Subject: Lifter for curved glass

Hello,

We hire out glazing machines to façade contractors. More and more of their panes are curved, and cranes outside can't reach under slabs and balconies. We need a tracked glass vacuum lifter with its own small crane, worked by one person by radio. We would take 25 a year.

It must hold 400 kg at 2.8 m from the slewing axis, and a 160 kg pane out to 3.5 m. The first job's panes are 2,340 mm tall and 12 mm thick, curved to an outside radius of 1,670 mm over 77°, and weigh about 160 kg. They are held on the outside of the curve, sometimes 400 mm off centre. Flatter panes will follow. The crane must slew right round. The pane must tilt through at least 100°, from lying flat to past upright, swing 35° to either side and make a full turn in its own plane.

On site it runs on gangways 950 mm wide, with open space above them, and up ramps of 1 in 10. For the full load we can clear 4.5 by 4.5 m of floor; in tighter corners a lower load is fine. It travels on a trailer that carries 1,800 kg.

It works indoors too, so no exhaust. Our workshops know 24 V systems; about 5 kW suits our spare parts. It must recharge from a 230 V socket within 12 hours. Expect rain, dust and rough handling.

One leaking cup or a lost supply must not drop the pane: we want a warning and at least 15 minutes to set it down. EN 13155 applies to the vacuum side.

This is a professional machine in the middle of the market. Price matters, but a hire machine that stands still costs us more, so our own fitters must be able to repair it.

Regards,
Fleet manager

# The design

**Narrow to drive, wide to lift**

The crane's moment rules everything. 400 kg at 2.8 m is 11 kNm, and I allow 7 kNm for boom, wrist and cup frame: 18 kNm about the slewing axis.

The gangway allows tracks 840 mm wide over the belts. Standing on those alone, the machine tips over a line 0.42 m from its middle, so with its load it would have to weigh 18 / 0.42 = 43 kN, or 4.4 t. The trailer rules that counterweight out. I use four legs that swing, fold and telescope.

With all legs drawn out and set at 45°, the feet stand 2.67 m from the axis and cover 3.84 by 4.04 m. The machine and its load weigh about 2,000 kg, 19.6 kN. With the boom over a leg, that foot carries 19.6 / 4 + 18 / (2 x 2.67) = 8.3 kN, a little more because the power pack sits behind the axis. If the two feet beside it go light, it carries (19.6 + 18 / 2.67) / 2 = 13 kN.

The leg cylinder has a 70 mm bore and a lever of 249 mm, and the foot is 2.21 m from the hinge. At the 216 bar relief it lifts 9.4 kN. A lock valve rated at 350 bar holds 15 kN, so a leg can hold what it can't raise. The operator levels the machine before lifting.

The extension is 70 x 80 x 8 tube. Its weakest place is the first index hole outside the leg's mouth, 777 mm from the foot: 13 kN gives about 300 MPa there. S355 would leave a factor of only 1.2, too low for a crane's leg, so this tube is of S690: 690 / 300 = 2.3. Few mills sell that steel as tube, and a source for this size must still be found.

Each leg turns on a 40 mm king pin between a 25 mm base plate and a 25 mm deck. Three walls join the two plates. The fourth side stays open, so that the slewing drive can slide in from the front.

The tracks have bought hydraulic drives with brakes. At 600 Nm on a pitch radius of 126 mm each belt pulls 4.8 kN, far more than a 1 in 10 ramp asks. Both runs together pull an idler with 9.5 kN, so its spring is preloaded to 9.7 kN and stays put at that torque.

**A straight reach under a slab**

A folding boom would be simpler to seal and guide, but its elbow rises just where the ceiling is. I choose a telescope of four sections, with 560, 600 and 600 mm of travel.

Square tubes would need pads on every side. A hexagon with sloping top and bottom faces centres itself both ways on four pads at each end. Each section is two folded 5 mm halves, welded along the ridges. The smallest is 77 mm wide outside and 67 inside. A 75 mm cylinder barrel won't go in, so the three cylinders lie outside, in collars at the section mouths.

The smallest section sees about 10 kNm at the mouth before it. Its section modulus is about 42,000 mm³, which gives 240 MPa. S355 would leave a factor of only 1.5 before shocks and the pads' local pressure on a thin wall. I take 450 HB plate, preheat it for welding, and don't count on its full strength beside the seams.

The first stage is worst for the pads. Fully out, 385 mm stays inside and the pad centres are 305 mm apart. About 12 kNm there puts 30 kN on each loaded front pad, or 7.7 MPa on greased acetal. Friction of 0.2 asks about 22 kN; a 65 mm bore pushes with 66 kN at 200 bar.

The lift cylinder has a 90 mm bore and gives 127 kN. Its lever is 209 mm with the boom level, 201 at 78° up and only 172 at 10° down. That low end decides: 18 / 0.172 = 105 kN.

Slewing uses an enclosed worm drive, which holds by itself. With the base 3° out of level the load asks 0.94 kNm, against 3.0. The supplier must confirm the drive's tilting moment. Its hardest loaded bolts are the sixteen M16 to the base plate, on a 175 mm circle: at most 4 x 18,000 / (16 x 0.175) = 26 kN each.

**Four movements behind the glass**

A short jib at the tip moves through 58°. Its cylinder's lever falls to 95 mm with the jib right up, which still gives 7.3 kNm against about 5.

A cylinder straight across the tilt hinge would run out of lever long before the angle I want, so it works through rockers and links and gives 120°. A helical rotary actuator serves as king pin for ±40° of side swing. A second worm drive turns the frame. For the 160 kg pane 400 mm off centre it needs 0.63 kNm. I size it for 400 kg held equally badly, 1.57 kNm, against 1.8.

Six M16 bolts join wrist and boom. Two dowels locate it, the upper in a reamed hole, the lower in a slot that points at the first. The two plates are drilled separately and shrink in welding; two round holes would jam.

**Two ways of holding on**

One fixed block of cups would suit one curve. I put twelve 250 mm cups on two round rails, where they can turn to other radii, and let the rails slide along the arms. Two 360 mm cups sit on the centre line for the first job's radius and are uncoupled for flatter panes.

Alternate cups belong to two circuits, each with its own pump, tank and gauge. On a flat pane, six small cups with 0.6 bar pull 6 x 44,500 mm² x 0.06 = 16 kN. At a friction of 0.5 one circuit holds 8 kN of upright glass, twice the rated load. The 48 Wh stand-by battery runs both 60 W pumps for over 20 minutes.

**Power, building and repair**

Four 6 V, 225 Ah batteries stand on a sled that slides out at the rear. Its sheets, 5 and 6 mm thick, are too thin for a good M10 thread, so the tie rods screw into nuts welded on top. The pump motor draws 210 A. One hose pair serves four wrist axes through a selector, so one moves at a time, and fewer hoses must follow the boom. They run in sleeves that loop beside the column and under the boom.

At 25 a year I avoid casting patterns and press tools. Plates are laser cut, tubes sawn, and the drives' seats and pin bores machined after welding. Pins turn in replaceable lined bushes.

The undercarriage comes first, then power pack, base with slewing drive, legs, column, boom stage by stage, wrist and cup frame. Last come hoses, filling and a test at 125 % load.

**Against the brief**

- 400 kg at 2.8 m: met by calculation, with leg extensions and deck of S690 and the legs fully out and within 30° to 52.5° of across; the load test must confirm it.
- 160 kg at 3.5 m: met. The reach is 3.98 m, and the moment at 3.5 m is at most 15.5 kNm.
- Slewing: a full circle, met with the boom raised, so that hoses and pane clear the hood. Tilt 120°, swing 40° each way and a full turn: met, except that the tilt cylinder is too weak for a 400 kg pane, flat or curved, held upright with the head right down. A tall pane must be tilted with the boom raised, to clear the legs.
- 160 kg held 400 mm off centre: met.
- Gangway: met, 840 mm at the tracks. The folded rear feet span about 1,030 mm and the cup frame with its hoses is wider still; both must pass in the open space above.
- Floor space: met at 45°, 3.84 by 4.04 m.
- Mass: 1,600 kg estimated, perhaps 1,700 with oil and hoses; to be weighed.
- Ramp: met for pull; stability to be tested.
- 24 V and about 5 kW: met, 210 A x 24 V = 5.0 kW.
- Recharging: 225 Ah / 25 A is 9 hours plus the tail of the charge; to be tested.
- Leaking cup: met by calculation; wet glass to be tested. EN 13155 is still to be assessed.
- Lost supply: missed in part. The alarm sounds and the cups hold for over 20 minutes, but without the main batteries the crane can't set the pane down, as it has no hand pump. It must get one, with hand overrides on the valves. I still have to work out where the pump and its lines fit, how much oil the way down takes, and how the valves on a raised boom are worked by hand. Then a test must show that one person can land 400 kg within 15 minutes. The model below lacks the pump and the overrides, and it can't be released without them.
- The first job's panes: met for size and curve; flatter panes to be tested.
- Radio and no exhaust: met, but the legs' swing and length and the cups are set by hand.
- Repair by the customer's fitters: bushes, pads, seals and drives can be replaced one by one; to be tried.
- Rain, dust and rough handling: to be tested. Price: not costed.

The weak spots are my own trade-offs. With the head tilted right down and 400 kg upright, I estimate 64 kN on a tilt cylinder that pulls 64.7, so heavy panes must be centred. That isn't enough for a flat pane, which lies 41 mm farther out: at an effective lever of 43 mm it asks 64 + 3.92 x 41 / 43 = 68 kN. A centred pane with the first job's curve and width has its centre of gravity 128 mm farther out, and at 400 kg it would ask 64 + 3.92 x 128 / 43 = 76 kN. This is missed, and before release the cylinder needs a larger bore or its links a longer lever. The front toes of the base's side walls, at an estimated 210 MPa, are to be checked for cracks after the load test and at every yearly inspection. Their fatigue life must be worked out first, and the walls' feet lengthened if it falls short. With the loaded boom over one front leg and the other off the ground, the arm of an S355 deck would reach yield. The load limiter lets the loaded boom over a front leg only while the other front foot bears. It can't keep a foot from sinking, though, so the deck is of S690 too, which leaves 690 / 355 = 1.9 but is dearer to weld. With jib and tilt right down and the frame turned 45°, a vacuum pump would run 5 mm into a hose clamp under the wrist's back plate. The clamp therefore sits under one of the wrist's cheeks, where the pump passes it by about 11 mm. Its hose loop must still be tried in that position, and until then the operator has to steer clear.

design.py (build123d, millimetres) builds the pieces and their assembly, and ends with product, the parts list, where each made piece names the folder of its shop programs. Its other words: bodies: what moves as one, the first standing still; joins: how the copies of a body hold; joints: a tree, each at 0 in the pose drawn; stops: copies that meet at the end of a range; loops: pins that close a linkage; couples: gears, screws, belts and cables; springs: their two ends; cables: drawn only; order: each copy with the way it comes from, and how far; show: about six seconds of the product at work; yearly: how many are made in a year; spec: the ratings, loads, sizes and flows of such a product; drives: what moves each axis; tools: tool points with their payload. Part 1 of 5:

FILE: design.py
"""Tracked glass vacuum lifter: crawler, four spider legs, telescopic crane, hydraulic wrist and a cup frame for curved glass."""
from collections import namedtuple
from functools import cache
from math import acos, asin, atan2, cos, degrees, dist, hypot, pi, radians, sin, sqrt, tan

from build123d import *


UP, DOWN, PX, NX, PY, NY = (0, 0, 1), (0, 0, -1), (1, 0, 0), (-1, 0, 0), (0, 1, 0), (0, -1, 0)

# Pivots: hardened and ground pins, PTFE-lined wrapped bushes to ISO 3547 pressed into H7 seats
PIN, SEAT, BIG_PIN, BIG_SEAT, PIN_PLAY, PRESS = 30, 34, 40, 44, 0.06, 0.06
BOSS, BIG_BOSS, WELD_GAP, END_PLAY = 50, 60, 0.1, 0.5  # seams are drawn closed and without beads; the welder dresses them to fit
PIN_HEAD, PIN_RIM = 6, 12
G38, G38_PITCH, G14, G34, G34_PITCH = 16.66, 1.337, 13.16, 26.44, 1.814  # pipe threads to ISO 228
Port = namedtuple("Port", "thread stud core bore d hole height")
AIR_PORT, OIL_PORT, TANK_PORT = Port(G14, 8, 11.8, 6, 22, 10, 16), Port(G38, 12, 15.5, 7, 27, 10, 21), Port(G34, 16, 25, 19, 38, 24, 26)
COARSE = {3: 0.5, 4: 0.7, 5: 0.8, 6: 1, 8: 1.25, 10: 1.5, 12: 1.75, 16: 2}
CLEAR = {3: 3.4, 4: 4.5, 5: 5.5, 6: 6.6, 8: 9, 10: 11, 12: 13.5, 16: 17.5}
FLATS = {6: 10, 8: 13, 10: 16, 12: 18, 16: 24, 18: 24, 20: 30}
NUT_H = {10: 8.4, 12: 10.8, 16: 14.8, 18: 9, 20: 16}

# Cylinders
CylinderSize = namedtuple("CylinderSize", "bore tube rim rod thread eye_r eye_w neck pin seat seal_w")
SMALL = CylinderSize(bore=65, tube=75, rim=79, rod=35, thread=68, eye_r=28, eye_w=40, neck=30, pin=PIN, seat=SEAT, seal_w=5)
MEDIUM = SMALL._replace(bore=70, tube=80, rim=82, rod=40, thread=73)
STUBBY = MEDIUM._replace(rim=78, rod=28, seal_w=4)
LARGE = CylinderSize(bore=90, tube=100, rim=104, rod=45, thread=94, eye_r=36, eye_w=50, neck=42, pin=BIG_PIN, seat=BIG_SEAT, seal_w=5)
CAP_T, CAP_SPIGOT, PISTON_L, ROD_SOCKET, GLAND_IN, GLAND_OUT, GLAND_THREAD = 12, 3, 40, 11, 42, 8, 14
SEAL_DEPTH, WIPER_DEPTH, RING_Z, SQUEEZE = 19, 7, 35, 0.15  # seals are drawn at their free size
GUIDE_Z, GUIDE_W, GUIDE_T, GLAND_RING_Z, BACKUP_T, PISTON_SEAL_Z, PISTON_SEAL_W, SEAL_ROOM = -37, 15, 1.5, -26, 1.4, 22, 6, 1
ROD_GROUND, ROD_LEAD, ROD_BEVEL, ROD_GAP, CAP_BEVEL, STOP_TUBE, STOP_WALL = 0.09, 4, 7, 12, 5, 50, 8
REAR_PORT, FRONT_PORT, PORT_H, EYE_GAP = 16, 38, OIL_PORT.height, 42
VALVE_PORTS = (8, 32)
LEG_STROKE, LIFT_STROKE, TELE_STROKE, WRIST_STROKE, LIFT_EXTRA = 558, 460, 600, 138, 145.5
LEG_STOP, LIFT_STOP, TELE_STOP = 55.5, 95.5, 40  # a tube on the cap takes so much off the stroke
BARREL_THREAD, BARREL_RELIEF, BARREL_LEAD, WORKING_BAR, RELIEF_BAR = 15, 19, 2, 200, 216
LUG_T, LINK_GAP, SPACER_L, SHORT_SPACER_L, TUBE_WALL = 10, SMALL.eye_w + 2 * END_PLAY, 19.5, 15, 4

# Undercarriage
TRACK_X, BELT_W, BELT_PITCH, BELT_LINKS, TEETH = 330, 180, 72, 32, 11
AXLE_Z, IDLER_Y, WHEEL_R, CARCASS_R, TREAD_R = 245, -350, 116, 138, 155
PITCH_R = TEETH * BELT_PITCH / (2 * pi)
WHEELBASE = (BELT_LINKS - TEETH) * BELT_PITCH / 2
SPROCKET_Y = IDLER_Y + WHEELBASE
FRAME_GAP, FRAME_T, FRAME_LOW, FRAME_HIGH = 124, 8, 140, 306
INNER_T = 15  # the inner track plate carries the travel drive by itself
ROLLER_R, ROLLER_YS = 45, (-110, 50, 210)
ROLLER_Z = AXLE_Z - WHEEL_R + ROLLER_R
WHEEL_T, DRIVE_PCD, SPROCKET_PCD, HUB_L = 20, 148, 158, 82
SEAL_D, SEAL_W, SEAL_SEAT = 40, 7, 7.5  # shaft seals to ISO 6194 in rollers and idlers
FORK_L, FORK_H, YOKE_T, GUIDE, GUIDE_L = 163, 50, 20, 15, 220
SPRING_D, SPRING_WIRE, SPRING_COILS, SPRING_FREE, SPRING_L, RECOIL = 90, 18, 10, 296, 262, 20  # 9.7 kN as fitted, 15.5 kN at the stop
RECOIL_ROD_L, RECOIL_TUBE, RECOIL_WALL, TENSIONER_L, TENSIONER_RAM, SLACKEN, GREASE_AT = 345, 50, 3, 120, 36, 25, 20
SPRING_Y = IDLER_Y + FORK_L + YOKE_T
WALL_Y = SPRING_Y + SPRING_L + YOKE_T + TENSIONER_L
CROSS_YS, CROSS_T, CHASSIS_Z, CHASSIS_T, TOW_Y = (-380, -70, 250), 12, 370, 20, -420
LASHING_D, LASHING_AT = 44, (95, 290)

# Base and slew drive
BASE_Z, BASE_T, DECK_Z, KING_X, KING_Y = 440, 25, 665, 170, 272
BEARERS = ((0, -345, 0), (-210, 20, 90), (210, 20, 90))
BEARER_BOLT = 60
BASE_WALL_X, DECK_R, DECK_BLEND = 165, 250, 30
BASE_WALL_LS, TOE_H, FLARE_H, FLARE_R = (260, 190, 290), 8, 30, 50  # a wall's foot, waist and head: it flares into a low toe at each end of its seams
SLEW_H, SLEW_IN_PCD, SLEW_OUT_PCD, SLEW_BOLTS, SLEW_WORM, SLEW_RATIO = 108, 175, 270, 16, 170, 61
SLEW_TUBE, SLEW_REACH, SLEW_MOTOR_D, PILOT_L, SHAFT_L = 92, 125, 86, 7, 40
SAE_A, SAE_A_PILOT = 106.4, 82.55  # bolt spacing and pilot of the SAE A two-bolt motor flange
RECESS, RECESS_RIM, RELIEF_H, ENCODER_L = 2, 30, 18, 42  # the drives' raised faces sit in seats that are milled after welding
LOCK_R, LOCK_D, LOCK_L, LOCK_STEP, LOCK_EARS = 80, 20, 45, 22.5, (60, 90, 120)  # one of three holes lines up every 7.5 degrees
LANYARD_LOOP = (30, 605)  # slack for the lock pin to reach all three holes
SWITCH_M, SWITCH_R, SWITCH_SECTOR = 18, 62, (30, 52.5)  # a switch sees a leg in its working sector
LEG_VALVE_Y, LEG_VALVE_BOLT, LEG_NODE_AT = -245, 35, (25, 115)

# Legs: corner, angle from across the carrier, extension
LEGS = (((-1, -1), 30, 0), ((1, -1), 45, 800), ((1, 1), 52.5, 800), ((-1, 1), 45, 200))
LEG_HINGE, LEG_ANCHOR, LEG_LUG = (150, 495), (-10, 787), (1072, 82)
CHEEK_GAP, CHEEK_T, THRUST_T, FLOOR_T = 84, 12, 2, 20
LEG_W, LEG_H, LEG_WALL, LEG_HEEL, LEG_L, COLLAR_L = 80, 90, 4, 32, 1400, 30
EXT_W, EXT_H, EXT_L, EXT_STEP, EXT_TRAVEL, PLUNGER_X = 70, 80, 1400, 200, 800, 1258
POST_L, POST_W, FOOT_DROP, FOOT_PIN_Z, FOOT_D, FOOT_T, FOOT_SLEEVE = 70, 60, 310, 40, 160, 8, 22
EXT_WALL, POST_WALL, LEG_UP, LEG_DOWN, PLUNGER_M, PLUNGER_LIFT, INDEX_D = 8, 5, 88, 10, 20, 15, 12
STRAP_X, STRAP_W, STRAP_T, CHEEK_SCREW, LEVER_AT, LEVER_RISE = 1000, 64, 5, (85, 560), (95, 585), 15
EXT_STOP_X, EXT_SWITCH_X, GROOVE_W, GROOVE_DEPTH, OVERRUN = 920, 850, 14, 6, 3
GROOVE_ENDS = (EXT_STOP_X - EXT_TRAVEL - OVERRUN + (GROOVE_W - 12) / 2, EXT_STOP_X + OVERRUN)

# Power pack and hood
PACK_Z, PACK_T, HOOD_W, HOOD_FRONT, HOOD_REAR, SKIN = 415, 8, 500, 520, 1180, 2
SEAM_Z, EAVE_Z, RIDGE, TOWER_REAR, TAIL_Z = 1030, 1285, (700, 1462), 880, 1235
POST, POST_X, POST_YS, SHELF_ZS, SHELF_T = 20, 238, (532, 866, 1168), (750, 1070), 5
TAIL_KNEE, TAIL_EAVE_Z, VENT_Y, VENT_Z, VENT_H = 1040, 1145, 700, 815, 320
HANDLE_L, HANDLE_H, HANDLE_R, HANDLE_D = 100, 65, 20, 10
SIDE_SCREW_ZS, END_SCREW_ZS, HOOD_SCREW_Z = (560, 820, 1010), (480, 980), 1047
SIDE_OPENING = (850, 530)
BATTERY, BATTERY_X, BATTERY_YS, TIE_X, TIE_YS = (180, 260, 275), 97, (697, 973), 205, (722, 998)
POCKET = (2 * BATTERY_X, BATTERY_YS[1] - BATTERY_YS[0])  # for BCI group GC2, 183 x 264 at most, in foam packing
SLED_T, SLED_LEDGE, PACKING_T, PACKING_SQUEEZE, SLED_SCREWS = 6, 30, 10, 3, ((-190, 1148), (190, 1148))
PLUG_AT, PLUG_FEET, ISOLATOR_AT, LEVEL_AT, LEVEL_FEET = (0, 1146), ((-20, 0), (20, 0)), (970, 860), (150, 872), ((-25, 0), (25, 0))
PUMP_Y, PUMP_FEET, CHARGER_Y, CHARGER_FEET = 700, ((-120, -60), (-120, 60), (20, -60), (20, 60)), 1060, ((-100, 0), (100, 0))
SWITCH_AT, SWITCH_FEET = (-130, 890), ((-40, 0), (40, 0))
TANK, TANK_Y, TANK_T, TANK_PORTS = (420, 280, 210), 700, 3, ((170, 0), (-60, -110), (-170, 90))
HATCH_AT, HATCH_D, HATCH_PCD, HATCH_RIM, GASKET_T, VALVE_L = (70, 0), 130, 156, 180, 2, 62
TANK_BEND, SKIN_BEND = 4, 3
TANK_LINE = ((TANK[1] / 2, TANK[2]), (TANK[1] / 2, 0), (-TANK[1] / 2, 0), (-TANK[1] / 2, TANK[2]))
ROOF_LINE = ((HOOD_FRONT, SEAM_Z), (HOOD_FRONT, EAVE_Z), RIDGE, (TOWER_REAR, EAVE_Z), (TOWER_REAR, TAIL_Z - 10))
TAIL_LINE = ((TOWER_REAR, TAIL_Z), (TAIL_KNEE, TAIL_Z), (HOOD_REAR, TAIL_EAVE_Z), (HOOD_REAR, SEAM_Z))
BOX_AT, BOX, BOX_FEET, BOARD, BOARD_HOLES = (-70, 980), (220, 160, 80), ((-90, 0), (90, 0)), (160, 110), (150, 100)
BOARD_Z, GLAND_XS, GLAND_Z = 12, (-70, -42, -14, 14, 42, 70), 45
GLANDS = dict(zip(GLAND_XS, (12, 12, 12, 16, 12, 12)))  # the thread of each cable gland
BOOM_CABLE = 8  # five cores of 1.5 mm2 from the board to the vacuum controller
RADIO_AT, RADIO_FEET = (150, 980), ((0, -40), (0, 40))
PUMP_WINDOW, TANK_WINDOW, FRONT_WINDOW = (-195, -130, 1130, 1166, 12), (-170, 190, 1100, 1160, 20), (120, 210, 790, 1000, 25)
INLET_AT, EARTH_AT, PANEL_EARTH_AT = (-180, 880), (-205, 1110), (-200, 820)
BANK_PORT_XS = (-75, -45, -15, 15, 45, 75)
BANK_X, BANK_Z, BANK_BOLTS, STOP_AT = -20, 950, (180, 90), (1040, 810)

# Column and boom, in the slewed frame: x along the boom
SLEW, LIFT_RANGE, JIB_RANGE, TILT_RANGE, SWING_RANGE = -108, (-10, 78), (-26, 32), (-78, 42), (-40, 40)
COLUMN_X, COLUMN_D, COLUMN_W, COLUMN_TOP, FOOT_FLANGE_T = -17, 150, 120, 1685, 25
COLUMN_Z = BASE_Z + SLEW_H + FOOT_FLANGE_T
PIVOT, LIFT_BASE, LIFT_TOP, HEAD_GAP, HEAD_T = (-45, 1860), (135, 760), (160, 1695), 170, 15
COLUMN_WALL, LIFT_GAP, LIFT_LUG_T, HOSE_EXIT_Z = 8, 52, 15, 860
LUG_LEG, LUG_COPE = 42, 10
BOOM_Z, HEX_W, HEX_H, HEX_T, HEX_GAP, HEX_ROOF, HEX_BEND = 1845, 77, 142, 5, 3.5, 40, 15
MOUTHS, COLLAR_T, EXTENDED = (795, 900, 1005, 1085), 25, (0, 0, 548)
TAILS, TAIL_T = (-150, -150, -138, -126), 8
TELE_AT, LUG_FLOAT = ((48, 192), (-48, 192), (120, 8)), 5
RIB_T, RIDGE_RIB, STAGE_RIB, SIDE_RIB = 8, (220, 232), (75, 162), (200, 150)  # ribs behind the collars: length, and top above the axis
PAD_EDGE, PAD_PLAY, PAD_SCREW, PAD_L, PAD_WS = 6, 0.4, 20, 70, {1: 56, 2: 45, 3: 34}
TAIL_PAD_L, SPIGOT_D, SPIGOT_PLAY, SPIGOT_H, SPIGOT_XS = 90, 16, 0.3, 4.5, (-25, 25)
GUSSET_T, HOSE_POST, COUPLING_L, TRUNNION_PCD = 8, (0, 265), 135, 66
SENSOR_AT, SENSOR_FEET = (270, 1730), ((-44, 0), (44, 0))
REEL_D, REEL_WIRE_Y, WIRE_EYE_H = 76, -80, 10
COLLAR_SLANT = ((-79, -88), (-40, -124))  # the sensor's draw wire passes an eye on this edge of the boom collar
TIP_BOLTS = [(y, z) for y in (-38, 38) for z in (85, -85, -155)]
DOWEL, DOWEL_L, TIP_DOWELS = 10, 30, ((0, 92), (0, -120))
DOWEL_PLAY, DOWEL_FLOAT, SLOT_DEPTH, SLOT_LEAD, DRIFT_D = 0.05, 1, 14, 0.5, 9  # the lower dowel's slot in the tip plate, over a hole for a drift
TIP_TOOLING = ((0, 42), (0, -42))  # tooling holes for milling that slot, covered by the section and the wrist
NODE_FEET, NODE_SOCKETS, NODE_H, BOOM_NODE_AT, WRIST_NODE_AT = ((-60, 0), (60, 0)), (-36, -12, 12, 36), 30, (430, 1765), (1705, 1850)

# Wrist: jib frame from the jib pin, head frame from the tilt pin
JIB_PIN, JIB_DROP, JIB_L, JIB_TUBE, JIB_WALL, JIB_PLATE_T = (1860, 1860), 16, 400, 80, 5, 10
BRACKET_GAP, BRACKET_T, BACK_T, RING_H = 112, 12, 20, 24
WRIST_X = MOUTHS[3] + sum(EXTENDED) + COLLAR_T + BACK_T
SELECTOR_AT, SELECTOR_FEET = (1770, 1875), ((0, -73), (0, 73))
JIB_ANCHOR, JIB_LUG, TILT_ANCHOR, ROCKER_PIN = (1769, 1725), (325, -70), (26, 105), (340, 0)
JIB_LUG_FOOT = (40, 70)  # ahead of the pin and behind it
HORN_BLEND = 70  # the jib plate's horn, which carries the tilt cylinder, sweeps into the plate's top edge
ROCKER_L, LINK_L, LINK_W, LINK_WAIST, LINK_T, HEAD_EYE, TILT = 155, 105, 56, 32, 15, (45, 50), 12
HEAD_CHEEK_GAP, WALL_X, WALL_T, HEAD_WALL_T = 150, 75, 12, 20
SWING_X, AXIS_Z, SWING_D, SWING_L, SWING_PCD, SWING_FEET, ARM_T = 162, -30, 130, 216, 80, (96, 120), 15
SWING_FLANGE, SHIM_T, SEAT_PLATE_T = 112, 2, 15
YOKE_X, ROTATOR_H, ROTATOR_IN_PCD, ROTATOR_OUT_PCD, ROTATOR_WORM, ROTATOR_RATIO = 235, 65, 140, 190, 124, 73
ROTATOR_TUBE, ROTATOR_REACH, ROTATOR_SPAN, ROTATOR_PILOT, ROTATOR_MOTOR_L = 58, 105, 78, 40, 120
HUB_X = YOKE_X + SEAT_PLATE_T + ROTATOR_H

# Vacuum frame, in the head frame
ROLL, FRAME_TUBE, TANK_TUBE_W, TANK_TUBE_Y, ARM_Z, ARM_L = -1.5, 60, 70, 150, 548, 930
FRAME_X = HUB_X + SEAT_PLATE_T + FRAME_TUBE / 2
SLIDER, SLEEVE_D, RAIL_D, RAIL_Y, RAIL_TOP, RAIL_L = 70, 60, 50, 386, 625, 1750
SLEEVE_L = 76  # as deep as the long end mill cuts
SLEEVE_BORE, WEB_T, SLIT, SLIT_Y, EAR_L, EAR_YS, CLAMP_BOLTS = RAIL_D + 0.3, 8, 3, 7, 52, (-9, 19), ((42, -22), (42, 22))
TAB_L, TAB_H, TAB_T = 28, 30, 5
STOP_PIN, STOP_PIN_L, RAIL_PIN_AT, ARM_PIN_AT, ARM_STEP, ARM_STEPS, DOG_POINT = 8, 70, 28, 15, 45, 4, 7
RAIL_X = FRAME_X + SLIDER / 2 + SLEEVE_D / 2
CUP_D, BIG_CUP_D, CUP_TOP, CUP_PITCH, CUP_ROW = 250, 360, 454, 280, 6
PAD_H, CUP_PLATE_T, CUP_HUB_H, CUSHION_T, CUP_FOOT_T, CUP_SCREW, CUP_PORT = 14, 8, 23, 8, 8, 28, 80
CUP_STACK = PAD_H + CUP_HUB_H + CUSHION_T + CUP_FOOT_T
GLASS_X, GLASS_R, GLASS_T, GLASS_ARC, GLASS_ZS = 545, 1670, 12, (-31, 46), (-1480, 858)
CUP_ANGLE = degrees(atan2(RAIL_Y, GLASS_X + GLASS_R - RAIL_X))
CUP_REACH = hypot(RAIL_Y, GLASS_X + GLASS_R - RAIL_X) - GLASS_R
VAC_PUMP_YS, VAC_PUMP_Z, VAC_PUMP_FEET, GAUGE_Z, MANIFOLD_Z = (270, 350), -240, ((0, -32), (0, 32)), 440, 320
MANIFOLD_PORTS, ALARM_Z, STANDBY_Z, ALARM_FEET = (36, 12, -12, -36), -132, 132, ((-96, 0), (96, 0))
CUP_WEB, BIG_CUP_WEB = CUP_REACH - CUP_STACK - EAR_L, GLASS_X - CUP_STACK - FRAME_X - FRAME_TUBE / 2

# Hose sleeves: two twin hoses and a cable in each
SLEEVED, THIN_SLEEVE, CLAMP_FOOT = 48, 28, 12

SECTION_NAMES = ("Boom", "First stage", "Second stage", "Third stage")
RamKind = namedtuple("RamKind", "size family barrel stroke extra stop")
RAM_KINDS = {"Leg": RamKind(MEDIUM, "Cylinder", "Leg", LEG_STROKE, 0, LEG_STOP),
             "Lift": RamKind(LARGE, "Lift", "Lift", LIFT_STROKE, LIFT_EXTRA, LIFT_STOP),
             "Wrist": RamKind(STUBBY, "Wrist", "Wrist", WRIST_STROKE, 0, 0),
             "Short telescope": RamKind(SMALL, "Telescope", "Telescope", TELE_STROKE, COLLAR_T - TELE_STOP, TELE_STOP),
             "Telescope": RamKind(SMALL, "Telescope", "Telescope", TELE_STROKE, COLLAR_T, 0)}
LONG_SPACER_L = (BRACKET_GAP - EYE_GAP) / 2 - END_PLAY
BUSHES = {"Bush": (PIN, SEAT, 25), "Eye bush": (PIN, SEAT, 40), "Link bush": (PIN, SEAT, LINK_T), "Big bush": (BIG_PIN, BIG_SEAT, 50),
          "Short big bush": (BIG_PIN, BIG_SEAT, 20), "Wheel bush": (PIN, SEAT, 25)}
PINS = {"King pin": (BIG_PIN, DECK_Z - BASE_Z + 2 * BASE_T), "Leg pin": (PIN, CHEEK_GAP + 2 * CHEEK_T), "Lug pin": (PIN, EYE_GAP + 2 * LUG_T),
        "Lift foot pin": (BIG_PIN, LIFT_GAP + 2 * LIFT_LUG_T), "Lift head pin": (BIG_PIN, HEX_W + 6 * (HEX_T + HEX_GAP) + 2 * GUSSET_T),
        "Jib pin": (BIG_PIN, BRACKET_GAP + 2 * (BRACKET_T + RING_H)), "Anchor pin": (PIN, BRACKET_GAP + 2 * BRACKET_T),
        "Tilt anchor pin": (PIN, JIB_TUBE + 2 * JIB_PLATE_T), "Rocker pin": (PIN, JIB_TUBE + 2 * (JIB_PLATE_T + 1 + LINK_T)),
        "Link pin": (PIN, LINK_GAP + 2 * LINK_T), "Tilt pin": (PIN, HEAD_CHEEK_GAP + 2 * WALL_T)}


# ---------------------------------------------------------------- features that the pieces share

def at(x=0, y=0, z=0, way=UP, turn=0):
    """A place whose own z points along way."""
    x_dir = {PX: PY, NX: NY}.get(way, PX)
    return Plane((x, y, z), x_dir, way).location * Rot(0, 0, turn)


def polar(r, angle):
    return r * cos(radians(angle)), r * sin(radians(angle))


def circle_of(pcd, count, start=None):
    return [polar(pcd / 2, (180 / count if start is None else start) + 360 * k / count) for k in range(count)]


def grid(w, h, x=0, y=0):
    return [(x + i * w / 2, y + j * h / 2) for i in (-1, 1) for j in (-1, 1)]


def mirrored(*corners):
    """The corners of a right half, and those of its left half."""
    return [*corners, *[(-c[0], *c[1:]) for c in corners[::-1] if c[0]]]


def outline(*corners, on=Plane.XY):
    """A sketch through corners (x, y) or (x, y, radius)."""
    with BuildSketch() as sketch:
        points = [c[:2] for c in corners]
        area = sum(a[0] * b[1] - b[0] * a[1] for a, b in zip(points, points[1:] + points[:1]))
        Polygon(*points[::1 if area > 0 else -1], align=None)
        for r in sorted({c[2] for c in corners if len(c) == 3}):
            fillet([v for v in sketch.vertices() if any(c[2:] == (r,) and dist(c[:2], (v.X, v.Y)) < 1e-4 for c in corners)], r)
    return on * sketch.sketch


def oblong(x0, x1, y0, y1, r=0):
    return outline(*[(x, y, r) if r else (x, y) for x, y in ((x0, y0), (x1, y0), (x1, y1), (x0, y1))])


def disc(d, bore=0):
    with BuildSketch() as sketch:
        Circle(d / 2)
        if bore:
            Circle(bore / 2, mode=Mode.SUBTRACT)
    return sketch.sketch


def hollow_section(w, h, wall, r=None):
    with BuildSketch() as sketch:
        RectangleRounded(w, h, r or 2 * wall)
        RectangleRounded(w - 2 * wall, h - 2 * wall, (r or 2 * wall) - wall, mode=Mode.SUBTRACT)
    return sketch.sketch


def eye_outline(r, neck):
    """Round about the origin, with a flat foot at x = neck."""
    with BuildSketch() as sketch:
        Circle(r)
        Rectangle(neck, 2 * r, align=(Align.MIN, Align.CENTER))
    return sketch.sketch


def half_section(*corners):
    """The half section (diameter, z) of a turned piece."""
    return outline(*[(d / 2, z) for d, z in corners], on=Plane.XZ)


def sleeve_section(d, bore, length, c=1):
    return half_section((bore + 2 * c, 0), (d - 2 * c, 0), (d, c), (d, length - c), (d - 2 * c, length),
                        (bore + 2 * c, length), (bore, length - c), (bore, c))


def drum(d, length, start=(0, 0, 0), way=UP, mode=Mode.ADD):
    with Locations(Plane(start, z_dir=way)):
        Cylinder(d / 2, length, align=(Align.CENTER, Align.CENTER, Align.MIN), mode=mode)


def block(x0, x1, y0, y1, z0, z1, r=0, mode=Mode.ADD):
    extrude(Pos(0, 0, z0) * oblong(x0, x1, y0, y1, r), z1 - z0, mode=mode)


def holes(d, *spots):
    """Holes right through, along z."""
    with Locations(*spots):
        Cylinder(d / 2, 4000, mode=Mode.SUBTRACT)


def bore(d, depth, start, way):
    drum(d, depth, start, way, Mode.SUBTRACT)


def tapped(m, depth, start, way):
    """A blind tapped hole, with its core hole two pitches deeper."""
    bore(m, depth, start, way)
    bore(m - COARSE[m], depth + 2 * COARSE[m], start, way)


def hexagon(flats, z0, z1, mode=Mode.ADD):
    extrude(Pos(0, 0, z0) * outline(*circle_of(flats * 2 / sqrt(3), 6, 0)), z1 - z0, mode=mode)


def female(d, start, way, depth, pitch=None):
    return {"male": False, "d": d, "pitch": pitch or COARSE[d], "from": list(start), "to": [s + w * depth for s, w in zip(start, way)]}


def male(d, start, way, depth, pitch=None):
    return {**female(d, start, way, depth, pitch), "male": True}


# ---------------------------------------------------------------- standard parts

@cache
def make_bolt(m, length):
    with BuildPart() as part:
        hexagon(FLATS[m], 0, {6: 4, 8: 5.3, 10: 6.4, 12: 7.5, 16: 10}[m])
        drum(m, length, way=DOWN)
    return part.part


@cache
def make_cap_screw(m, length):
    with BuildPart() as part:
        drum({3: 5.5, 4: 7, 5: 8.5}.get(m) or FLATS[m], m)
        hexagon({3: 2.5, 4: 3, 5: 4, 6: 5, 8: 6, 10: 8, 12: 10, 16: 14}[m], 0.45 * m, m, Mode.SUBTRACT)
        drum(m, length, way=DOWN)
    return part.part


@cache
def make_button_screw():
    with BuildPart() as part:
        revolve(half_section((0, -12), (6, -12), (6, 0), (10.5, 0), (10.5, 0.5), (8.5, 2), (4.6, 3.3), (0, 3.3)), Axis.Z)
        hexagon(4, 1.2, 3.3, Mode.SUBTRACT)
    return part.part


@cache
def make_pin_screw():
    with BuildPart() as part:
        revolve(half_section((0, -20), (8, -20), (8, -4.95), (17.9, 0), (0, 0)), Axis.Z)
        hexagon(5, -3.5, 0, Mode.SUBTRACT)
    return part.part


@cache
def make_nut(m, locking=False):
    with BuildPart() as part:
        height = NUT_H[m]
        hexagon(FLATS[m], 0, height)
        if locking:
            drum(FLATS[m] - 2, height + 0.3 * m)
        holes(m, (0, 0))
    return part.part


@cache
def make_shoulder_screw():
    with BuildPart() as part:
        revolve(half_section((0, -29), (8, -29), (8, -16), (10, -16), (10, 0), (16, 0), (16, 7), (0, 7)), Axis.Z)
        hexagon(5, 3, 7, Mode.SUBTRACT)
    return part.part


@cache
def make_panel_nut():
    with BuildPart() as part:
        hexagon(30, 0, 8)
        holes(22, (0, 0))
    return part.part


@cache
def make_ring(bore_d, d, length):
    """Bushes, thrust washers and seals."""
    with BuildPart() as part:
        extrude(disc(d, bore_d), length)
    return part.part


@cache
def make_bush(d, seat, length):
    return make_ring(d, seat + PRESS, length)


@cache
def make_rod_seal(size):
    """A U-ring, its lips toward the oil at z = 0."""
    with BuildPart() as part:
        rod, w = size.rod, size.seal_w
        revolve(half_section((rod - 6 * SQUEEZE, 0), (rod + 1.2, 0), (rod + 3, w / 2), (rod + 4.6, 0), (rod + 6 + 2 * SQUEEZE, 0),
                             (rod + 5.8, w), (rod + 0.2, w)), Axis.Z)
    return part.part


@cache
def make_wiper(size):
    with BuildPart() as part:
        rod = size.rod
        revolve(half_section((rod + 1, 0), (rod + 6, 0), (rod + 6, 4), (rod + 3.4, 4), (rod + 0.8, 8), (rod - 6 * SQUEEZE, 8), (rod + 1, 3)), Axis.Z)
    return part.part


@cache
def make_guide_band(size):
    return make_ring(size.rod, size.rod + 2 * GUIDE_T, GUIDE_W)


@cache
def make_backup_ring(size):
    return make_ring(size.bore - 5, size.bore, BACKUP_T)


@cache
def make_piston_seal(size):
    with BuildPart() as part:
        seat, flank, crown, w = size.bore - 8, size.bore - 2, size.bore + 8 * SQUEEZE, PISTON_SEAL_W
        revolve(half_section((seat, 1), (seat + 2, 0), (flank, 0), (crown, w / 2 - 0.7), (crown, w / 2 + 0.7), (flank, w), (seat + 2, w),
                             (seat, w - 1)), Axis.Z)
    return part.part


@cache
def make_dowel(d, length):
    with BuildPart() as part:
        drum(d, length)
        chamfer(part.edges().filter_by(GeomType.CIRCLE), d / 10)
    return part.part


@cache
def make_o_ring(bore_d, cord=3):
    with BuildPart() as part:
        Torus((bore_d + cord) / 2, cord / 2)
    return part.part


@cache
def make_elbow(size):
    """A stud elbow; the hose leaves along x."""
    with BuildPart() as part:
        drum(size.thread, size.stud, way=DOWN)
        hexagon(size.d - 5, 0, 6)
        block(-7, 7, -7, 7, 6, 24, 2)
        drum(12, 24, (0, 0, 16), PX)
        drum(15, 10, (14, 0, 16), PX)
    return part.part


# ---------------------------------------------------------------- pins, bosses and cylinders

@cache
def make_pin(d, grip):
    with BuildPart() as part:
        shank, head, end = d - PIN_PLAY, d + PIN_RIM, -grip - END_PLAY
        revolve(half_section((0, end), (shank - 2, end), (shank, end + 1), (shank, 0), (head, 0), (head, PIN_HEAD - 1),
                             (head - 2, PIN_HEAD), (0, PIN_HEAD)), Axis.Z)
        tapped(8, 17, (0, 0, end), UP)
    return part.part


@cache
def make_pin_washer(d):
    with BuildPart() as part:
        rim = d + PIN_RIM
        revolve(half_section((9, 0), (rim, 0), (rim, PIN_HEAD - 1), (rim - 2, PIN_HEAD), (17.9, PIN_HEAD), (9, PIN_HEAD - 4.45)), Axis.Z)
    return part.part


@cache
def make_boss(d, seat, length):
    with BuildPart() as part:
        revolve(sleeve_section(d - WELD_GAP, seat, length), Axis.Z)
    return part.part


@cache
def make_spacer(length):
    with BuildPart() as part:
        revolve(sleeve_section(PIN + PIN_RIM, PIN + 0.5, length, 0.5), Axis.Z)
    return part.part


def barrel_length(stroke):
    return CAP_SPIGOT + PISTON_L + stroke + GLAND_IN


def rod_length(stroke, extra=0):
    return ROD_SOCKET + stroke + GLAND_IN + GLAND_OUT + ROD_GAP + extra


@cache
def make_barrel(size, stroke):
    """From cylinder tube that is bought honed to H8, Ra 0.3."""
    with BuildPart() as part:
        length = barrel_length(stroke)
        extrude(disc(size.tube, size.bore), length)
        bore(size.thread, BARREL_RELIEF, (0, 0, length), DOWN)  # gland thread
        lead = length - BARREL_RELIEF
        revolve(half_section((0, lead), (size.bore + 1.4, lead), (size.bore, lead - BARREL_LEAD), (0, lead - BARREL_LEAD)), Axis.Z, mode=Mode.SUBTRACT)
        for z in (REAR_PORT, length - FRONT_PORT):
            bore(10, 10, (0, size.tube / 2, z), NY)
    return part.part


@cache
def make_cap(size):
    """Its bevel and the barrel's end make a groove for a weld through the wall; the spigot backs the root."""
    with BuildPart() as part:
        d, spigot, top = size.tube - 2, size.bore - WELD_GAP, CAP_T + CAP_SPIGOT
        revolve(half_section((0, 0), (d - 2, 0), (d, 1), (d, CAP_T - CAP_BEVEL), (size.bore + 2, CAP_T), (spigot, CAP_T), (spigot, top - 1),
                             (spigot - 2, top), (0, top)), Axis.Z)
    return part.part


@cache
def make_stroke_stop(length):
    with BuildPart() as part:
        extrude(disc(STOP_TUBE, STOP_TUBE - 2 * STOP_WALL), length)
        bore(10, STOP_TUBE / 2, (0, STOP_TUBE / 2, length / 2), NY)  # lets the oil under the whole piston
    return part.part


@cache
def make_eye(size):
    with BuildPart() as part:
        extrude(eye_outline(size.eye_r, size.neck), size.eye_w)
        holes(size.seat, (0, 0))
    return part.part


@cache
def make_piston(size):
    with BuildPart() as part:
        d, step, groove, socket = size.bore - 0.3, size.bore - 14, size.bore - 8, size.rod + 0.1
        low, high = PISTON_SEAL_Z, PISTON_SEAL_Z + PISTON_SEAL_W + SEAL_ROOM
        revolve(half_section((26, 0), (step, 0), (step, 13), (d - 2, 13), (d, 14), (d, low), (groove, low), (groove, high), (d, high),
                             (d, PISTON_L - 1), (d - 2, PISTON_L), (socket + 1, PISTON_L), (socket, PISTON_L - 0.5),
                             (socket, RING_Z + 1.4), (size.rod + 3.2, RING_Z + 1.4), (size.rod + 3.2, RING_Z - 1.4), (socket, RING_Z - 1.4),
                             (socket, PISTON_L - ROD_SOCKET), (17, PISTON_L - ROD_SOCKET), (17, 17), (26, 17)), Axis.Z)
    return part.part


@cache
def make_gland(size, neck=0):
    """z = 0 is the barrel's end; a neck reaches through a boom collar. The rod runs in a guide band, clear of the steel."""
    with BuildPart() as part:
        rod, spigot, thread, top = size.rod, size.bore - 0.2, size.thread, neck + GLAND_OUT
        clear, rim, nose = rod + 0.4, size.rim, size.bore - 12
        revolve(half_section((clear + 1, -GLAND_IN), (nose, -GLAND_IN), (nose, -32), (spigot - 2, -32), (spigot, -31),
                             (spigot, -GLAND_THREAD - 1.5), (thread, -GLAND_THREAD), (thread, neck - 4), (thread - 3, neck - 4),
                             (thread - 3, neck), (rim, neck), (rim, top - 1), (rim - 2, top), (rod + 4, top), (rod + 4, top - WIPER_DEPTH),
                             (clear, top - WIPER_DEPTH), (clear, 0.5 - GLAND_IN)), Axis.Z)
        grooves = ((disc(size.bore, size.bore - 5), GLAND_RING_Z - 2, 4 + BACKUP_T), (disc(rod + 2 * GUIDE_T), GUIDE_Z, GUIDE_W + 0.2),
                   (disc(rod + 6), top - SEAL_DEPTH - SEAL_ROOM, size.seal_w + SEAL_ROOM), (disc(rod + 6), top - WIPER_DEPTH, 4 + SEAL_ROOM / 2))
        for ring, z, width in grooves:
            extrude(Pos(0, 0, z) * ring, width, mode=Mode.SUBTRACT)
        for x in (-1, 1):
            bore(6, 4, (x * (size.bore / 2 - 2), 0, top), DOWN)  # for a pin spanner
    return part.part


@cache
def make_rod(kind):
    """Ground so that it is f7 with its chrome. A 20 degree lead-in takes it through the seals; the eye's weld fills the bevel."""
    size, _, _, stroke, extra, _ = RAM_KINDS[kind]
    with BuildPart() as part:
        d, length = size.rod - ROD_GROUND, rod_length(stroke, extra)
        revolve(half_section((0, 0), (d - 2 * ROD_LEAD * tan(radians(20)), 0), (d, ROD_LEAD), (d, length - ROD_BEVEL),
                             (d - 2 * ROD_BEVEL, length), (0, length)), Axis.Z)
        tapped(16, 33, (0, 0, 0), UP)
    return part.part


@cache
def make_port_boss(size):
    with BuildPart() as part:
        spigot, top, run = size.hole - 0.2, size.height, size.height - size.stud - 2
        revolve(half_section((size.bore, -3), (spigot, -3), (spigot, 0), (size.d, 0), (size.d, top), (size.thread, top), (size.thread, run),
                             (size.core, run), (size.core, 3), (size.bore, 3)), Axis.Z)
    return part.part


@cache
def make_holding_valve(tail=0):
    """tail: the diameter of a pressure sensor or solenoid on its end."""
    with BuildPart() as part:
        drum(G38, OIL_PORT.stud, way=DOWN)
        block(-16, 50, -22, 22, 0, 30, 2)
        hexagon(22, 30, 38)
        for x in VALVE_PORTS:
            drum(18, 60, (x, -30, 15), PY)
        drum(15, 12, (50, 0, 15), PX)
        if tail:
            drum(tail, 30, (-16, 0, 15), NX)
    return part.part


@cache
def make_eye_lug():
    """Its long foot, at x = neck, spreads the cylinder's thrust along the jib tube; the low tail passes over the gland."""
    with BuildPart() as part:
        r, foot, (nose, tail) = SMALL.eye_r, SMALL.neck, JIB_LUG_FOOT
        extrude(outline((foot, -nose), (foot, tail), (foot - 4, tail), (foot - 10, r + 12, 20), (-r, r - 5, r), (-r, 6 - r, r),
                        (foot - 4, -nose)), LUG_T)
        holes(PIN, (0, 0))
    return part.part


@cache
def make_boom_lug():
    """Slotted, so that the rod only pushes and pulls, and the pads carry the stage."""
    with BuildPart() as part:
        r, half = SMALL.eye_r + 2, SMALL.eye_r + LUG_FLOAT
        extrude(outline((-r, -half, r), (SMALL.neck, -half), (SMALL.neck, half), (-r, half, r)), LUG_T)
        with BuildSketch():
            SlotCenterToCenter(2 * LUG_FLOAT, PIN + 0.3, rotation=90)
        extrude(amount=LUG_T, mode=Mode.SUBTRACT)
    return part.part


# ---------------------------------------------------------------- undercarriage

def belt_place(s):
    """The place at s along the belt's pitch line, from the sprocket's crown: the origin on the line of the axles, x outward."""
    quarter, s = pi * PITCH_R / 2, s % (BELT_LINKS * BELT_PITCH)
    if s <= quarter or s >= 3 * quarter + 2 * WHEELBASE:
        return Pos(WHEELBASE, 0) * Rot(0, 0, degrees((s if s <= quarter else s - 2 * WHEELBASE) / PITCH_R))
    if s <= quarter + WHEELBASE:
        return Pos(WHEELBASE + quarter - s, 0) * Rot(0, 0, 90)
    if s <= 3 * quarter + WHEELBASE:
        return Rot(0, 0, degrees((s - WHEELBASE) / PITCH_R))
    return Pos(s - 3 * quarter - WHEELBASE, 0) * Rot(0, 0, 270)


@cache
def make_track_belt():
    def links(sketch, z, phase=0.0):
        return [Pos(0, 0, z) * belt_place((k + phase) * BELT_PITCH) * sketch.face() for k in range(BELT_LINKS)]

    lug = outline((CARCASS_R - 4, -23), (TREAD_R, -15), (TREAD_R, 15), (CARCASS_R - 4, 23))
    horn = outline((WHEEL_R + 2, -14), (WHEEL_R - 18, -7), (WHEEL_R - 18, 7), (WHEEL_R + 2, 14))
    with BuildPart() as part:
        with BuildSketch(Plane.XY.offset(-BELT_W / 2)):
            with Locations((WHEELBASE / 2, 0)):
                SlotCenterToCenter(WHEELBASE, 2 * CARCASS_R)
                SlotCenterToCenter(WHEELBASE, 2 * WHEEL_R, mode=Mode.SUBTRACT)
        extrude(amount=BELT_W)
        extrude(links(lug, 15, 0.25) + links(lug, -BELT_W / 2, 0.75), BELT_W / 2 - 15, UP)
        extrude(links(horn, 14, 0.5) + links(horn, -32, 0.5), 18, UP)
        extrude(links(oblong(WHEEL_R - 8, CARCASS_R + 2, -21, 21), -12), 24, UP, mode=Mode.SUBTRACT)
    return part.part


@cache
def make_sprocket():
    with BuildPart() as part:
        tooth = ((WHEEL_R, -10, 4), (133, -4, 3), (133, 4, 3), (WHEEL_R, 10, 4))
        extrude(outline(*[(*polar(r, a + 360 * k / TEETH), f) for k in range(TEETH) for r, a, f in tooth]), WHEEL_T)
        holes(130.5, (0, 0))
        holes(CLEAR[10], *circle_of(SPROCKET_PCD, 6))
    return part.part


@cache
def make_travel_motor():
    with BuildPart() as part:
        revolve(half_section((0, -90), (110, -90), (120, -85), (120, 0), (170, 0), (170, 14), (90, 14), (90, 80), (0, 80)), Axis.Z)
        for x, y in circle_of(DRIVE_PCD, 6):
            bore(10, 14, (x, y, 0), UP)
        for x in (-20, 20):
            drum(20, 12, (x, 0, -90), DOWN)
    return part.part


@cache
def make_travel_hub():
    with BuildPart() as part:
        seat = (FRAME_GAP - WHEEL_T) / 2
        revolve(half_section((90.1, 14.5), (130, 14.5), (130, seat - 14), (176, seat - 14), (176, seat), (130, seat), (130, 112),
                             (118, 118), (0, 118), (0, 80.1), (90.1, 80.1)), Axis.Z)
        for x, y in circle_of(SPROCKET_PCD, 6):
            bore(10, 14, (x, y, seat), DOWN)
    return part.part


@cache
def make_track_outer_plate():
    with BuildPart() as part:
        extrude(outline((-385, FRAME_LOW, 8), (262, FRAME_LOW, 8), (262, FRAME_HIGH, 8), (-225, FRAME_HIGH, 8), (-385, 288, 8)), FRAME_T)
        holes(CLEAR[12], *[(y, ROLLER_Z) for y in ROLLER_YS])
        holes(40, (WALL_Y - GREASE_AT, AXLE_Z))  # for the grease gun and a socket on the tensioner's valve
    return part.part


@cache
def make_track_inner_plate():
    with BuildPart() as part:
        end = SPROCKET_Y + 100
        extrude(outline((-385, FRAME_LOW, 8), (end, FRAME_LOW, 95), (end, AXLE_Z + 100, 95), (330, AXLE_Z + 100, 20),
                        (280, FRAME_HIGH, 20), (-225, FRAME_HIGH, 8), (-385, 288, 8)), INNER_T)
        holes(CLEAR[12], *[(y, ROLLER_Z) for y in ROLLER_YS])
        holes(120.5, (SPROCKET_Y, AXLE_Z))
        holes(CLEAR[10], *[(SPROCKET_Y + y, AXLE_Z + z) for y, z in circle_of(DRIVE_PCD, 6)])
    return part.part


@cache
def make_track_top():
    with BuildPart() as part:
        extrude(oblong(-FRAME_GAP / 2, FRAME_GAP / 2, -215, 255), FRAME_T)
    return part.part


@cache
def make_spring_wall():
    with BuildPart() as part:
        extrude(oblong(-FRAME_GAP / 2, FRAME_GAP / 2, -28, FRAME_HIGH - FRAME_T - AXLE_Z), YOKE_T)
        holes(CLEAR[16], (0, 0))
    return part.part


@cache
def make_guide_bar():
    with BuildPart() as part:
        extrude(oblong(-GUIDE / 2, GUIDE / 2, -GUIDE / 2, GUIDE / 2), GUIDE_L)
    return part.part


@cache
def make_fork_arm():
    with BuildPart() as part:
        extrude(outline((-30, -FORK_H / 2, 8), (FORK_L, -FORK_H / 2), (FORK_L, FORK_H / 2), (-30, FORK_H / 2, 8)), WHEEL_T)
        holes(PIN, (0, 0))
    return part.part

@cache
def make_spring_plate(width, hole):
    """At either end of the recoil spring; its wings pass between the guide bars, and the track plates keep it from turning."""
    with BuildPart() as part:
        half, arm, seat, root = width / 2, FORK_H / 2, SPRING_D / 2, HUB_L / 2
        extrude(outline(*mirrored((seat - 20, -seat, 6), (root, -arm), (half, -arm), (half, arm), (root, arm), (seat - 20, seat, 6))), YOKE_T)
        holes(hole, (0, 0))
    return part.part


@cache
def make_tensioner_barrel():
    """Bolted on at z = 0; the grease valve points along x."""
    with BuildPart() as part:
        drum(50, TENSIONER_L - SLACKEN - 2)
        drum(14, 55, (0, 0, GREASE_AT), PX)
        bore(TENSIONER_RAM + 0.1, TENSIONER_L, (0, 0, 32), UP)
        bore(16, 28, (0, 0, 0), UP)
    return part.part


@cache
def make_tensioner_ram():
    with BuildPart() as part:
        drum(TENSIONER_RAM, TENSIONER_L - 32 - SLACKEN, (0, 0, TENSIONER_L), DOWN)
        bore(16, 25, (0, 0, TENSIONER_L), DOWN)
    return part.part


@cache
def make_recoil_spring():
    with BuildPart() as part:
        extrude(disc(SPRING_D, SPRING_D - 2 * SPRING_WIRE), SPRING_L)
    return part.part


@cache
def make_recoil_stop():
    with BuildPart() as part:
        extrude(disc(RECOIL_TUBE, RECOIL_TUBE - 2 * RECOIL_WALL), SPRING_L - RECOIL)
    return part.part


@cache
def make_idler():
    with BuildPart() as part:
        extrude(disc(2 * WHEEL_R, BOSS), WHEEL_T)
        holes(40, *circle_of(140, 5))
    return part.part


def sealed_bore(length):
    """The corners of a bore for two bushes between two shaft seals, from z = length to 0."""
    end = ((SEAL_D + 1, 0), (SEAL_D, 0.5), (SEAL_D, SEAL_SEAT), (SEAT + 2, SEAL_SEAT), (SEAT, SEAL_SEAT + 1))
    return [*[(d, length - z) for d, z in end], *end[::-1]]


@cache
def make_idler_hub():
    with BuildPart() as part:
        d = BOSS - WELD_GAP
        revolve(half_section((d - 2, 0), (d, 1), (d, HUB_L - 1), (d - 2, HUB_L), *sealed_bore(HUB_L)), Axis.Z)
    return part.part


@cache
def make_shaft_seal():
    with BuildPart() as part:
        d, lip = SEAL_D + 0.2, PIN - 0.8
        revolve(half_section((d - 3, 0), (d, 0), (d, SEAL_W), (PIN - 0.2, SEAL_W), (PIN + 2, 4.5), (lip, 2), (PIN + 3, 1), (PIN + 4, 5),
                             (d - 3, 5)), Axis.Z)
    return part.part


@cache
def make_idler_axle():
    with BuildPart() as part:
        extrude(disc(PIN - PIN_PLAY), FRAME_GAP - 2 * END_PLAY)
        chamfer(part.edges().filter_by(GeomType.CIRCLE), 1)
    return part.part


@cache
def make_roller():
    with BuildPart() as part:
        d, length, tread, waist = 2 * ROLLER_R, FRAME_GAP - 2 * END_PLAY, 21, 46
        revolve(half_section((d - 4, 0), (d, 2), (d, tread), (waist, tread), (waist, length - tread), (d, length - tread), (d, length - 2),
                             (d - 4, length), *sealed_bore(length)), Axis.Z)
    return part.part


@cache
def make_roller_axle():
    with BuildPart() as part:
        extrude(disc(PIN - PIN_PLAY), FRAME_GAP)
        chamfer(part.edges().filter_by(GeomType.CIRCLE), 1)
        tapped(12, 20, (0, 0, 0), UP)
        tapped(12, 20, (0, 0, FRAME_GAP), DOWN)
    return part.part


@cache
def make_cross_plate(deep):
    with BuildPart() as part:
        half = TRACK_X - FRAME_GAP / 2 - INNER_T
        extrude(outline(*mirrored((half, 150 if deep else 250), (half, 285), (225, 310, 10), (225, CHASSIS_Z))), CROSS_T)
        if deep:
            extrude(oblong(-70, 70, 265, 345, 30), CROSS_T, mode=Mode.SUBTRACT)  # hose way
        else:
            holes(LASHING_D, *mirrored(LASHING_AT))
    return part.part


def bearer_bolts():
    return [(x + u, y + v) for x, y, turn in BEARERS for u, v in (polar(-BEARER_BOLT, turn), polar(BEARER_BOLT, turn))]


@cache
def make_chassis_top():
    with BuildPart() as part:
        extrude(outline(*mirrored((130, -455, 20), (230, -390, 10), (230, CROSS_YS[-1] + CROSS_T))), CHASSIS_T)
        extrude(oblong(-165, 165, -300, 210, 50), CHASSIS_T, mode=Mode.SUBTRACT)
        holes(16, (0, TOW_Y), *bearer_bolts())
    return part.part


@cache
def make_tow_eye():
    with BuildPart() as part:
        drum(16, 27, way=DOWN)
        drum(35, 10)
        with Locations(at(0, 0, 33, PX)):
            Torus(24.5, 7)
    return part.part


@cache
def make_tail_beam():
    with BuildPart() as part:
        start, top = CROSS_YS[-1] + CROSS_T, PACK_Z - PACK_T
        extrude(outline((start, 195), (560, 195, 40), (1150, 365), (1150, top), (HOOD_FRONT - 10, top), (440, 360, 20), (start, 360)), CROSS_T)
        extrude(oblong(340, 470, 220, 290, 30), CROSS_T, mode=Mode.SUBTRACT)
    return part.part


@cache
def make_pack_floor():
    with BuildPart() as part:
        half = HOOD_W / 2 - SKIN
        extrude(oblong(-half, half, HOOD_FRONT + SKIN, HOOD_REAR - SKIN), PACK_T)
        holes(10, *SLED_SCREWS)
    return part.part


# ---------------------------------------------------------------- base and slew drive

@cache
def make_bearer():
    with BuildPart() as part:
        extrude(oblong(-220, 220, -20, 20), BASE_T)
        holes(CLEAR[16], (-BEARER_BOLT, 0), (BEARER_BOLT, 0))
    return part.part


def sector_switches():
    x, y = polar(-SWITCH_R, sum(SWITCH_SECTOR) / 2)
    return [(i * (KING_X + x), j * (KING_Y + y)) for (i, j), _, _ in LEGS]


def drive_seat(pcd, z, way, island=0):
    """The recess that centres one race of a slewing drive; it stays free of paint."""
    extrude(Pos(0, 0, z) * disc(pcd + RECESS_RIM, island), RECESS, way, mode=Mode.SUBTRACT)


@cache
def make_base_plate():
    with BuildPart() as part:
        extrude(oblong(-285, 285, -372, 372, 90), BASE_T)
        holes(110, (0, 0))
        holes(BIG_PIN, *grid(2 * KING_X, 2 * KING_Y))
        holes(CLEAR[16], *circle_of(SLEW_IN_PCD, SLEW_BOLTS), *bearer_bolts())
        holes(CLEAR[8], (-LEG_VALVE_BOLT, LEG_VALVE_Y), (LEG_VALVE_BOLT, LEG_VALVE_Y))
        arc = [polar(LOCK_R, LOCK_EARS[0] + k * LOCK_STEP) for k in range(7)]
        holes(LOCK_D + 0.5, *[(i * (KING_X + x), j * (KING_Y + y)) for i, j in grid(2, 2) for x, y in arc])
        drive_seat(SLEW_IN_PCD, BASE_T, DOWN)
    return part.part


@cache
def make_base_wall():
    with BuildPart() as part:
        (foot, waist, head), top = [length / 2 for length in BASE_WALL_LS], DECK_Z - BASE_Z
        extrude(outline(*mirrored((foot, 0), (foot, TOE_H), (waist, FLARE_H, FLARE_R), (waist, top - FLARE_H, FLARE_R), (head, top - TOE_H),
                                  (head, top))), BASE_T)
        extrude(oblong(-50, 50, 125, 190, 25), BASE_T, mode=Mode.SUBTRACT)
    return part.part


@cache
def make_deck():
    with BuildPart() as part:
        with BuildSketch() as sketch:
            Circle(DECK_R)
            for i, j in grid(2, 2):
                with Locations(Pos(i * KING_X, j * KING_Y) * Rot(0, 0, degrees(atan2(j, i))) * Pos(-70, 0)):
                    SlotCenterToCenter(140, 76)
            fillet([v for v in sketch.vertices() if abs(hypot(v.X, v.Y) - DECK_R) < 0.1 and abs(v.Y) > 1], DECK_BLEND)
            Circle(162, mode=Mode.SUBTRACT)
        extrude(amount=BASE_T)
        holes(BIG_PIN, *grid(2 * KING_X, 2 * KING_Y))
        holes(6, *circle_of(370, 4))
        holes(SWITCH_M, *sector_switches())
    return part.part


@cache
def make_slew_cover():
    with BuildPart() as part:
        extrude(disc(410, 236), 4)
        block(-210, 210, -210, 0.5, 0, 4, mode=Mode.SUBTRACT)
        holes(CLEAR[6], *circle_of(370, 4)[:2])
    return part.part


def worm_drive_case(d, height, worm, tube, reach, pilot, pcd, count, m):
    """Housing and inner race of an enclosed slewing drive; the worm lies along x at y = -worm."""
    with BuildPart() as part:
        middle = (0, -worm, tube / 2 + 1)
        drum(d, height - 12.5, (0, 0, 0.5))
        revolve(Pos(0, 0, -RECESS) * sleeve_section(pcd + RECESS_RIM - 0.1, pcd - 60, 2 * RECESS, 0.5), Axis.Z)
        drum(tube, 2 * reach, (-reach, *middle[1:]), PX)
        drum(tube - 20, 10, (-reach, *middle[1:]), NX)
        extrude(Pos(0, 0, 10) * disc(2 * worm - tube / 2 + 1, pcd + 2 * m), height, mode=Mode.SUBTRACT)
        bore(d, 12, (0, 0, height - 12), UP)
        bore(tube / 2, 2 * reach - 10, (reach, *middle[1:]), NX)
        bore(pilot + 0.05, PILOT_L, (reach, *middle[1:]), NX)
        bore(20, 20, (-reach - 10, *middle[1:]), PX)
        holes(pcd - 55, (0, 0))
        for x, y in circle_of(pcd, count):
            bore(m, 2 * m, (x, y, -RECESS), UP)
    return part.part


def worm_drive_ring(d, height, worm, tube, inner_pcd, pcd, count, m):
    """Outer race with the worm wheel's teeth and the output face."""
    with BuildPart() as part:
        race, wheel, face, top = inner_pcd + 2 * m + 0.1, 2 * worm - tube / 2 - 1, pcd + RECESS_RIM - 0.1, height + RECESS
        revolve(half_section((race, 10.1), (wheel, 10.1), (wheel, height - 11.9), (d, height - 11.9), (d, height - 0.5), (face, height - 0.5),
                             (face, top - 0.5), (face - 1, top), (race, top)), Axis.Z)
        for x, y in circle_of(pcd, count):
            bore(m, 2 * m, (x, y, top), DOWN)
    return part.part


@cache
def make_slew_case():
    with BuildPart() as part:
        add(worm_drive_case(320, SLEW_H, SLEW_WORM, SLEW_TUBE, SLEW_REACH, SAE_A_PILOT, SLEW_IN_PCD, SLEW_BOLTS, 16))
        block(SLEW_REACH - 20, SLEW_REACH, -SLEW_WORM - 66, -SLEW_WORM - 42, 32, 62)
        block(SLEW_REACH - 20, SLEW_REACH, -SLEW_WORM + 42, -SLEW_WORM + 66, 32, 62)
        for y in (-SAE_A / 2, SAE_A / 2):
            bore(12, 20, (SLEW_REACH, y - SLEW_WORM, SLEW_TUBE / 2 + 1), NX)
    return part.part


@cache
def make_slew_ring():
    return worm_drive_ring(310, SLEW_H, SLEW_WORM, SLEW_TUBE, SLEW_IN_PCD, SLEW_OUT_PCD, SLEW_BOLTS, 16)


@cache
def make_worm(tube, reach, shaft):
    with BuildPart() as part:
        drum(tube / 2 - 0.1, 2 * reach - PILOT_L - 10.2, (0, 0, -PILOT_L - 0.1), DOWN)
        bore(shaft, SHAFT_L + END_PLAY, (0, 0, 0), DOWN)
        block(0, shaft / 2 + 3, -shaft / 6, shaft / 6, -SHAFT_L, 0, mode=Mode.SUBTRACT)
    return part.part


@cache
def make_orbital_motor(d, length, span, pilot, m):
    with BuildPart() as part:
        drum(d, length)
        extrude(disc(pilot, 30.1), 1 - PILOT_L)
        block(-span / 2 - m, span / 2 + m, -1.3 * m, 1.3 * m, 0, 12, m)
        block(-24, 24, 0, d / 2 + RELIEF_H, length - 50, length - 10, 3)
        for z, way in ((length - 40, PX), (length - 20, NX)):
            drum(16, 38, (0, (d + RELIEF_H) / 2, z), way)  # cross-port relief cartridges
        holes(CLEAR[m], (-span / 2, 0), (span / 2, 0))
        bore(30.1, 40.1, (0, 0, 0), UP)
    return part.part


@cache
def make_motor_shaft(shaft):
    with BuildPart() as part:
        drum(30, 40)
        drum(shaft, SHAFT_L, way=DOWN)
        block(0, shaft / 2 + 3, -shaft / 6, shaft / 6, -38, -8)
    return part.part


@cache
def make_encoder():
    """Screws into a drive's end cap and reads a magnet in the worm's end."""
    with BuildPart() as part:
        drum(20, 18, way=DOWN)
        hexagon(30, 0, 8)
        drum(36, ENCODER_L - 8, (0, 0, 8))
    return part.part


@cache
def make_leg_switch(length):
    """With its lock nut, which bears at z = 0."""
    with BuildPart() as part:
        drum(SWITCH_M, length + 12, (0, 0, 12), DOWN)
        hexagon(FLATS[SWITCH_M], 0, 4)
    return part.part


def leg_node_holes():
    return [(x, -29, z + along) for x, z in mirrored(LEG_NODE_AT) for along, _ in NODE_FEET]


@cache
def make_leg_valves():
    with BuildPart() as part:
        block(-52, 52, -28, 28, 0, 30, 3)
        for k in range(4):
            block(-48, 48, -26, 26, 32 + 40 * k, 70 + 40 * k, 3)
            for y in (-12, 12):
                drum(18, 108, (-54, y, 51 + 40 * k), PX)
        block(-50, 50, -29, -26, 34, 195)
        block(-44, 44, -26, 22, 30, 195)
        for x in (-LEG_VALVE_BOLT, LEG_VALVE_BOLT):
            bore(8, 18, (x, 0, 0), UP)
        for spot in leg_node_holes():
            bore(6, 10, spot, PY)
    return part.part


# ---------------------------------------------------------------- legs

@cache
def make_bracket_floor():
    with BuildPart() as part:
        ears = [polar(LOCK_R, a) for a in LOCK_EARS]
        extrude(outline((-40, -62, 25), (95, -62, 6), (95, 70, 6), (0, 103, 22), (-68, 84, 21), (-40, 10, 20)), FLOOR_T)
        holes(BIG_BOSS, (0, 0))
        holes(LOCK_D + 0.5, *ears)
    return part.part


@cache
def make_lock_pin():
    with BuildPart() as part:
        revolve(half_section((0, -LOCK_L), (LOCK_D - 4, -LOCK_L), (LOCK_D, 3 - LOCK_L), (LOCK_D, 0), (26, 0), (26, 5), (14, 10), (14, 24),
                             (26, 30), (26, 36), (0, 36)), Axis.Z)
    return part.part


@cache
def make_swing_lever():
    with BuildPart() as part:
        drum(10, 115)
        with Locations((0, 0, 120)):
            Sphere(12.5)
    return part.part


@cache
def make_bracket_top():
    with BuildPart() as part:
        half, tail = CHEEK_GAP / 2, -SWITCH_R - 10
        cam = polar(SWITCH_R, (SWITCH_SECTOR[1] - SWITCH_SECTOR[0]) / 2)[1] + 4  # the tail that the sector switch sees
        extrude(outline((-40, -half, 18), (95, -half), (95, half), (-40, half, 18), (-40, cam, 4), (tail, cam, 3), (tail, -cam, 3),
                        (-40, -cam, 4)), CHEEK_T)
        holes(BIG_BOSS, (0, 0))
    return part.part


@cache
def make_bracket_cheek():
    with BuildPart() as part:
        low = BASE_Z + THRUST_T + FLOOR_T
        extrude(outline((15, low), (190, low, 30), (190, 535, 30), (128, 555, 15), (128, 668, 30), (52, 822, 40), (-46, 822, 30),
                        (-46, 755, 25), (15, 705, 20)), CHEEK_T)
        holes(PIN, LEG_HINGE, LEG_ANCHOR)
        holes(8, CHEEK_SCREW)
    return part.part


@cache
def make_leg_tube():
    """z runs along the leg from its hinge, y is up."""
    with BuildPart() as part:
        extrude(Pos(0, 0, -LEG_HEEL) * hollow_section(LEG_W, LEG_H, LEG_WALL), LEG_HEEL + LEG_L)
        bore(BOSS, LEG_W, (-LEG_W / 2, 0, 0), PX)
        bore(INDEX_D + 1, 10, (0, LEG_H / 2, PLUNGER_X), NY)
        bore(CLEAR[12], 10, (LEG_W / 2, 0, EXT_STOP_X), NX)
        bore(SWITCH_M + 1, 10, (-LEG_W / 2, 0, EXT_SWITCH_X), PX)  # faces the extension's plain side
    return part.part
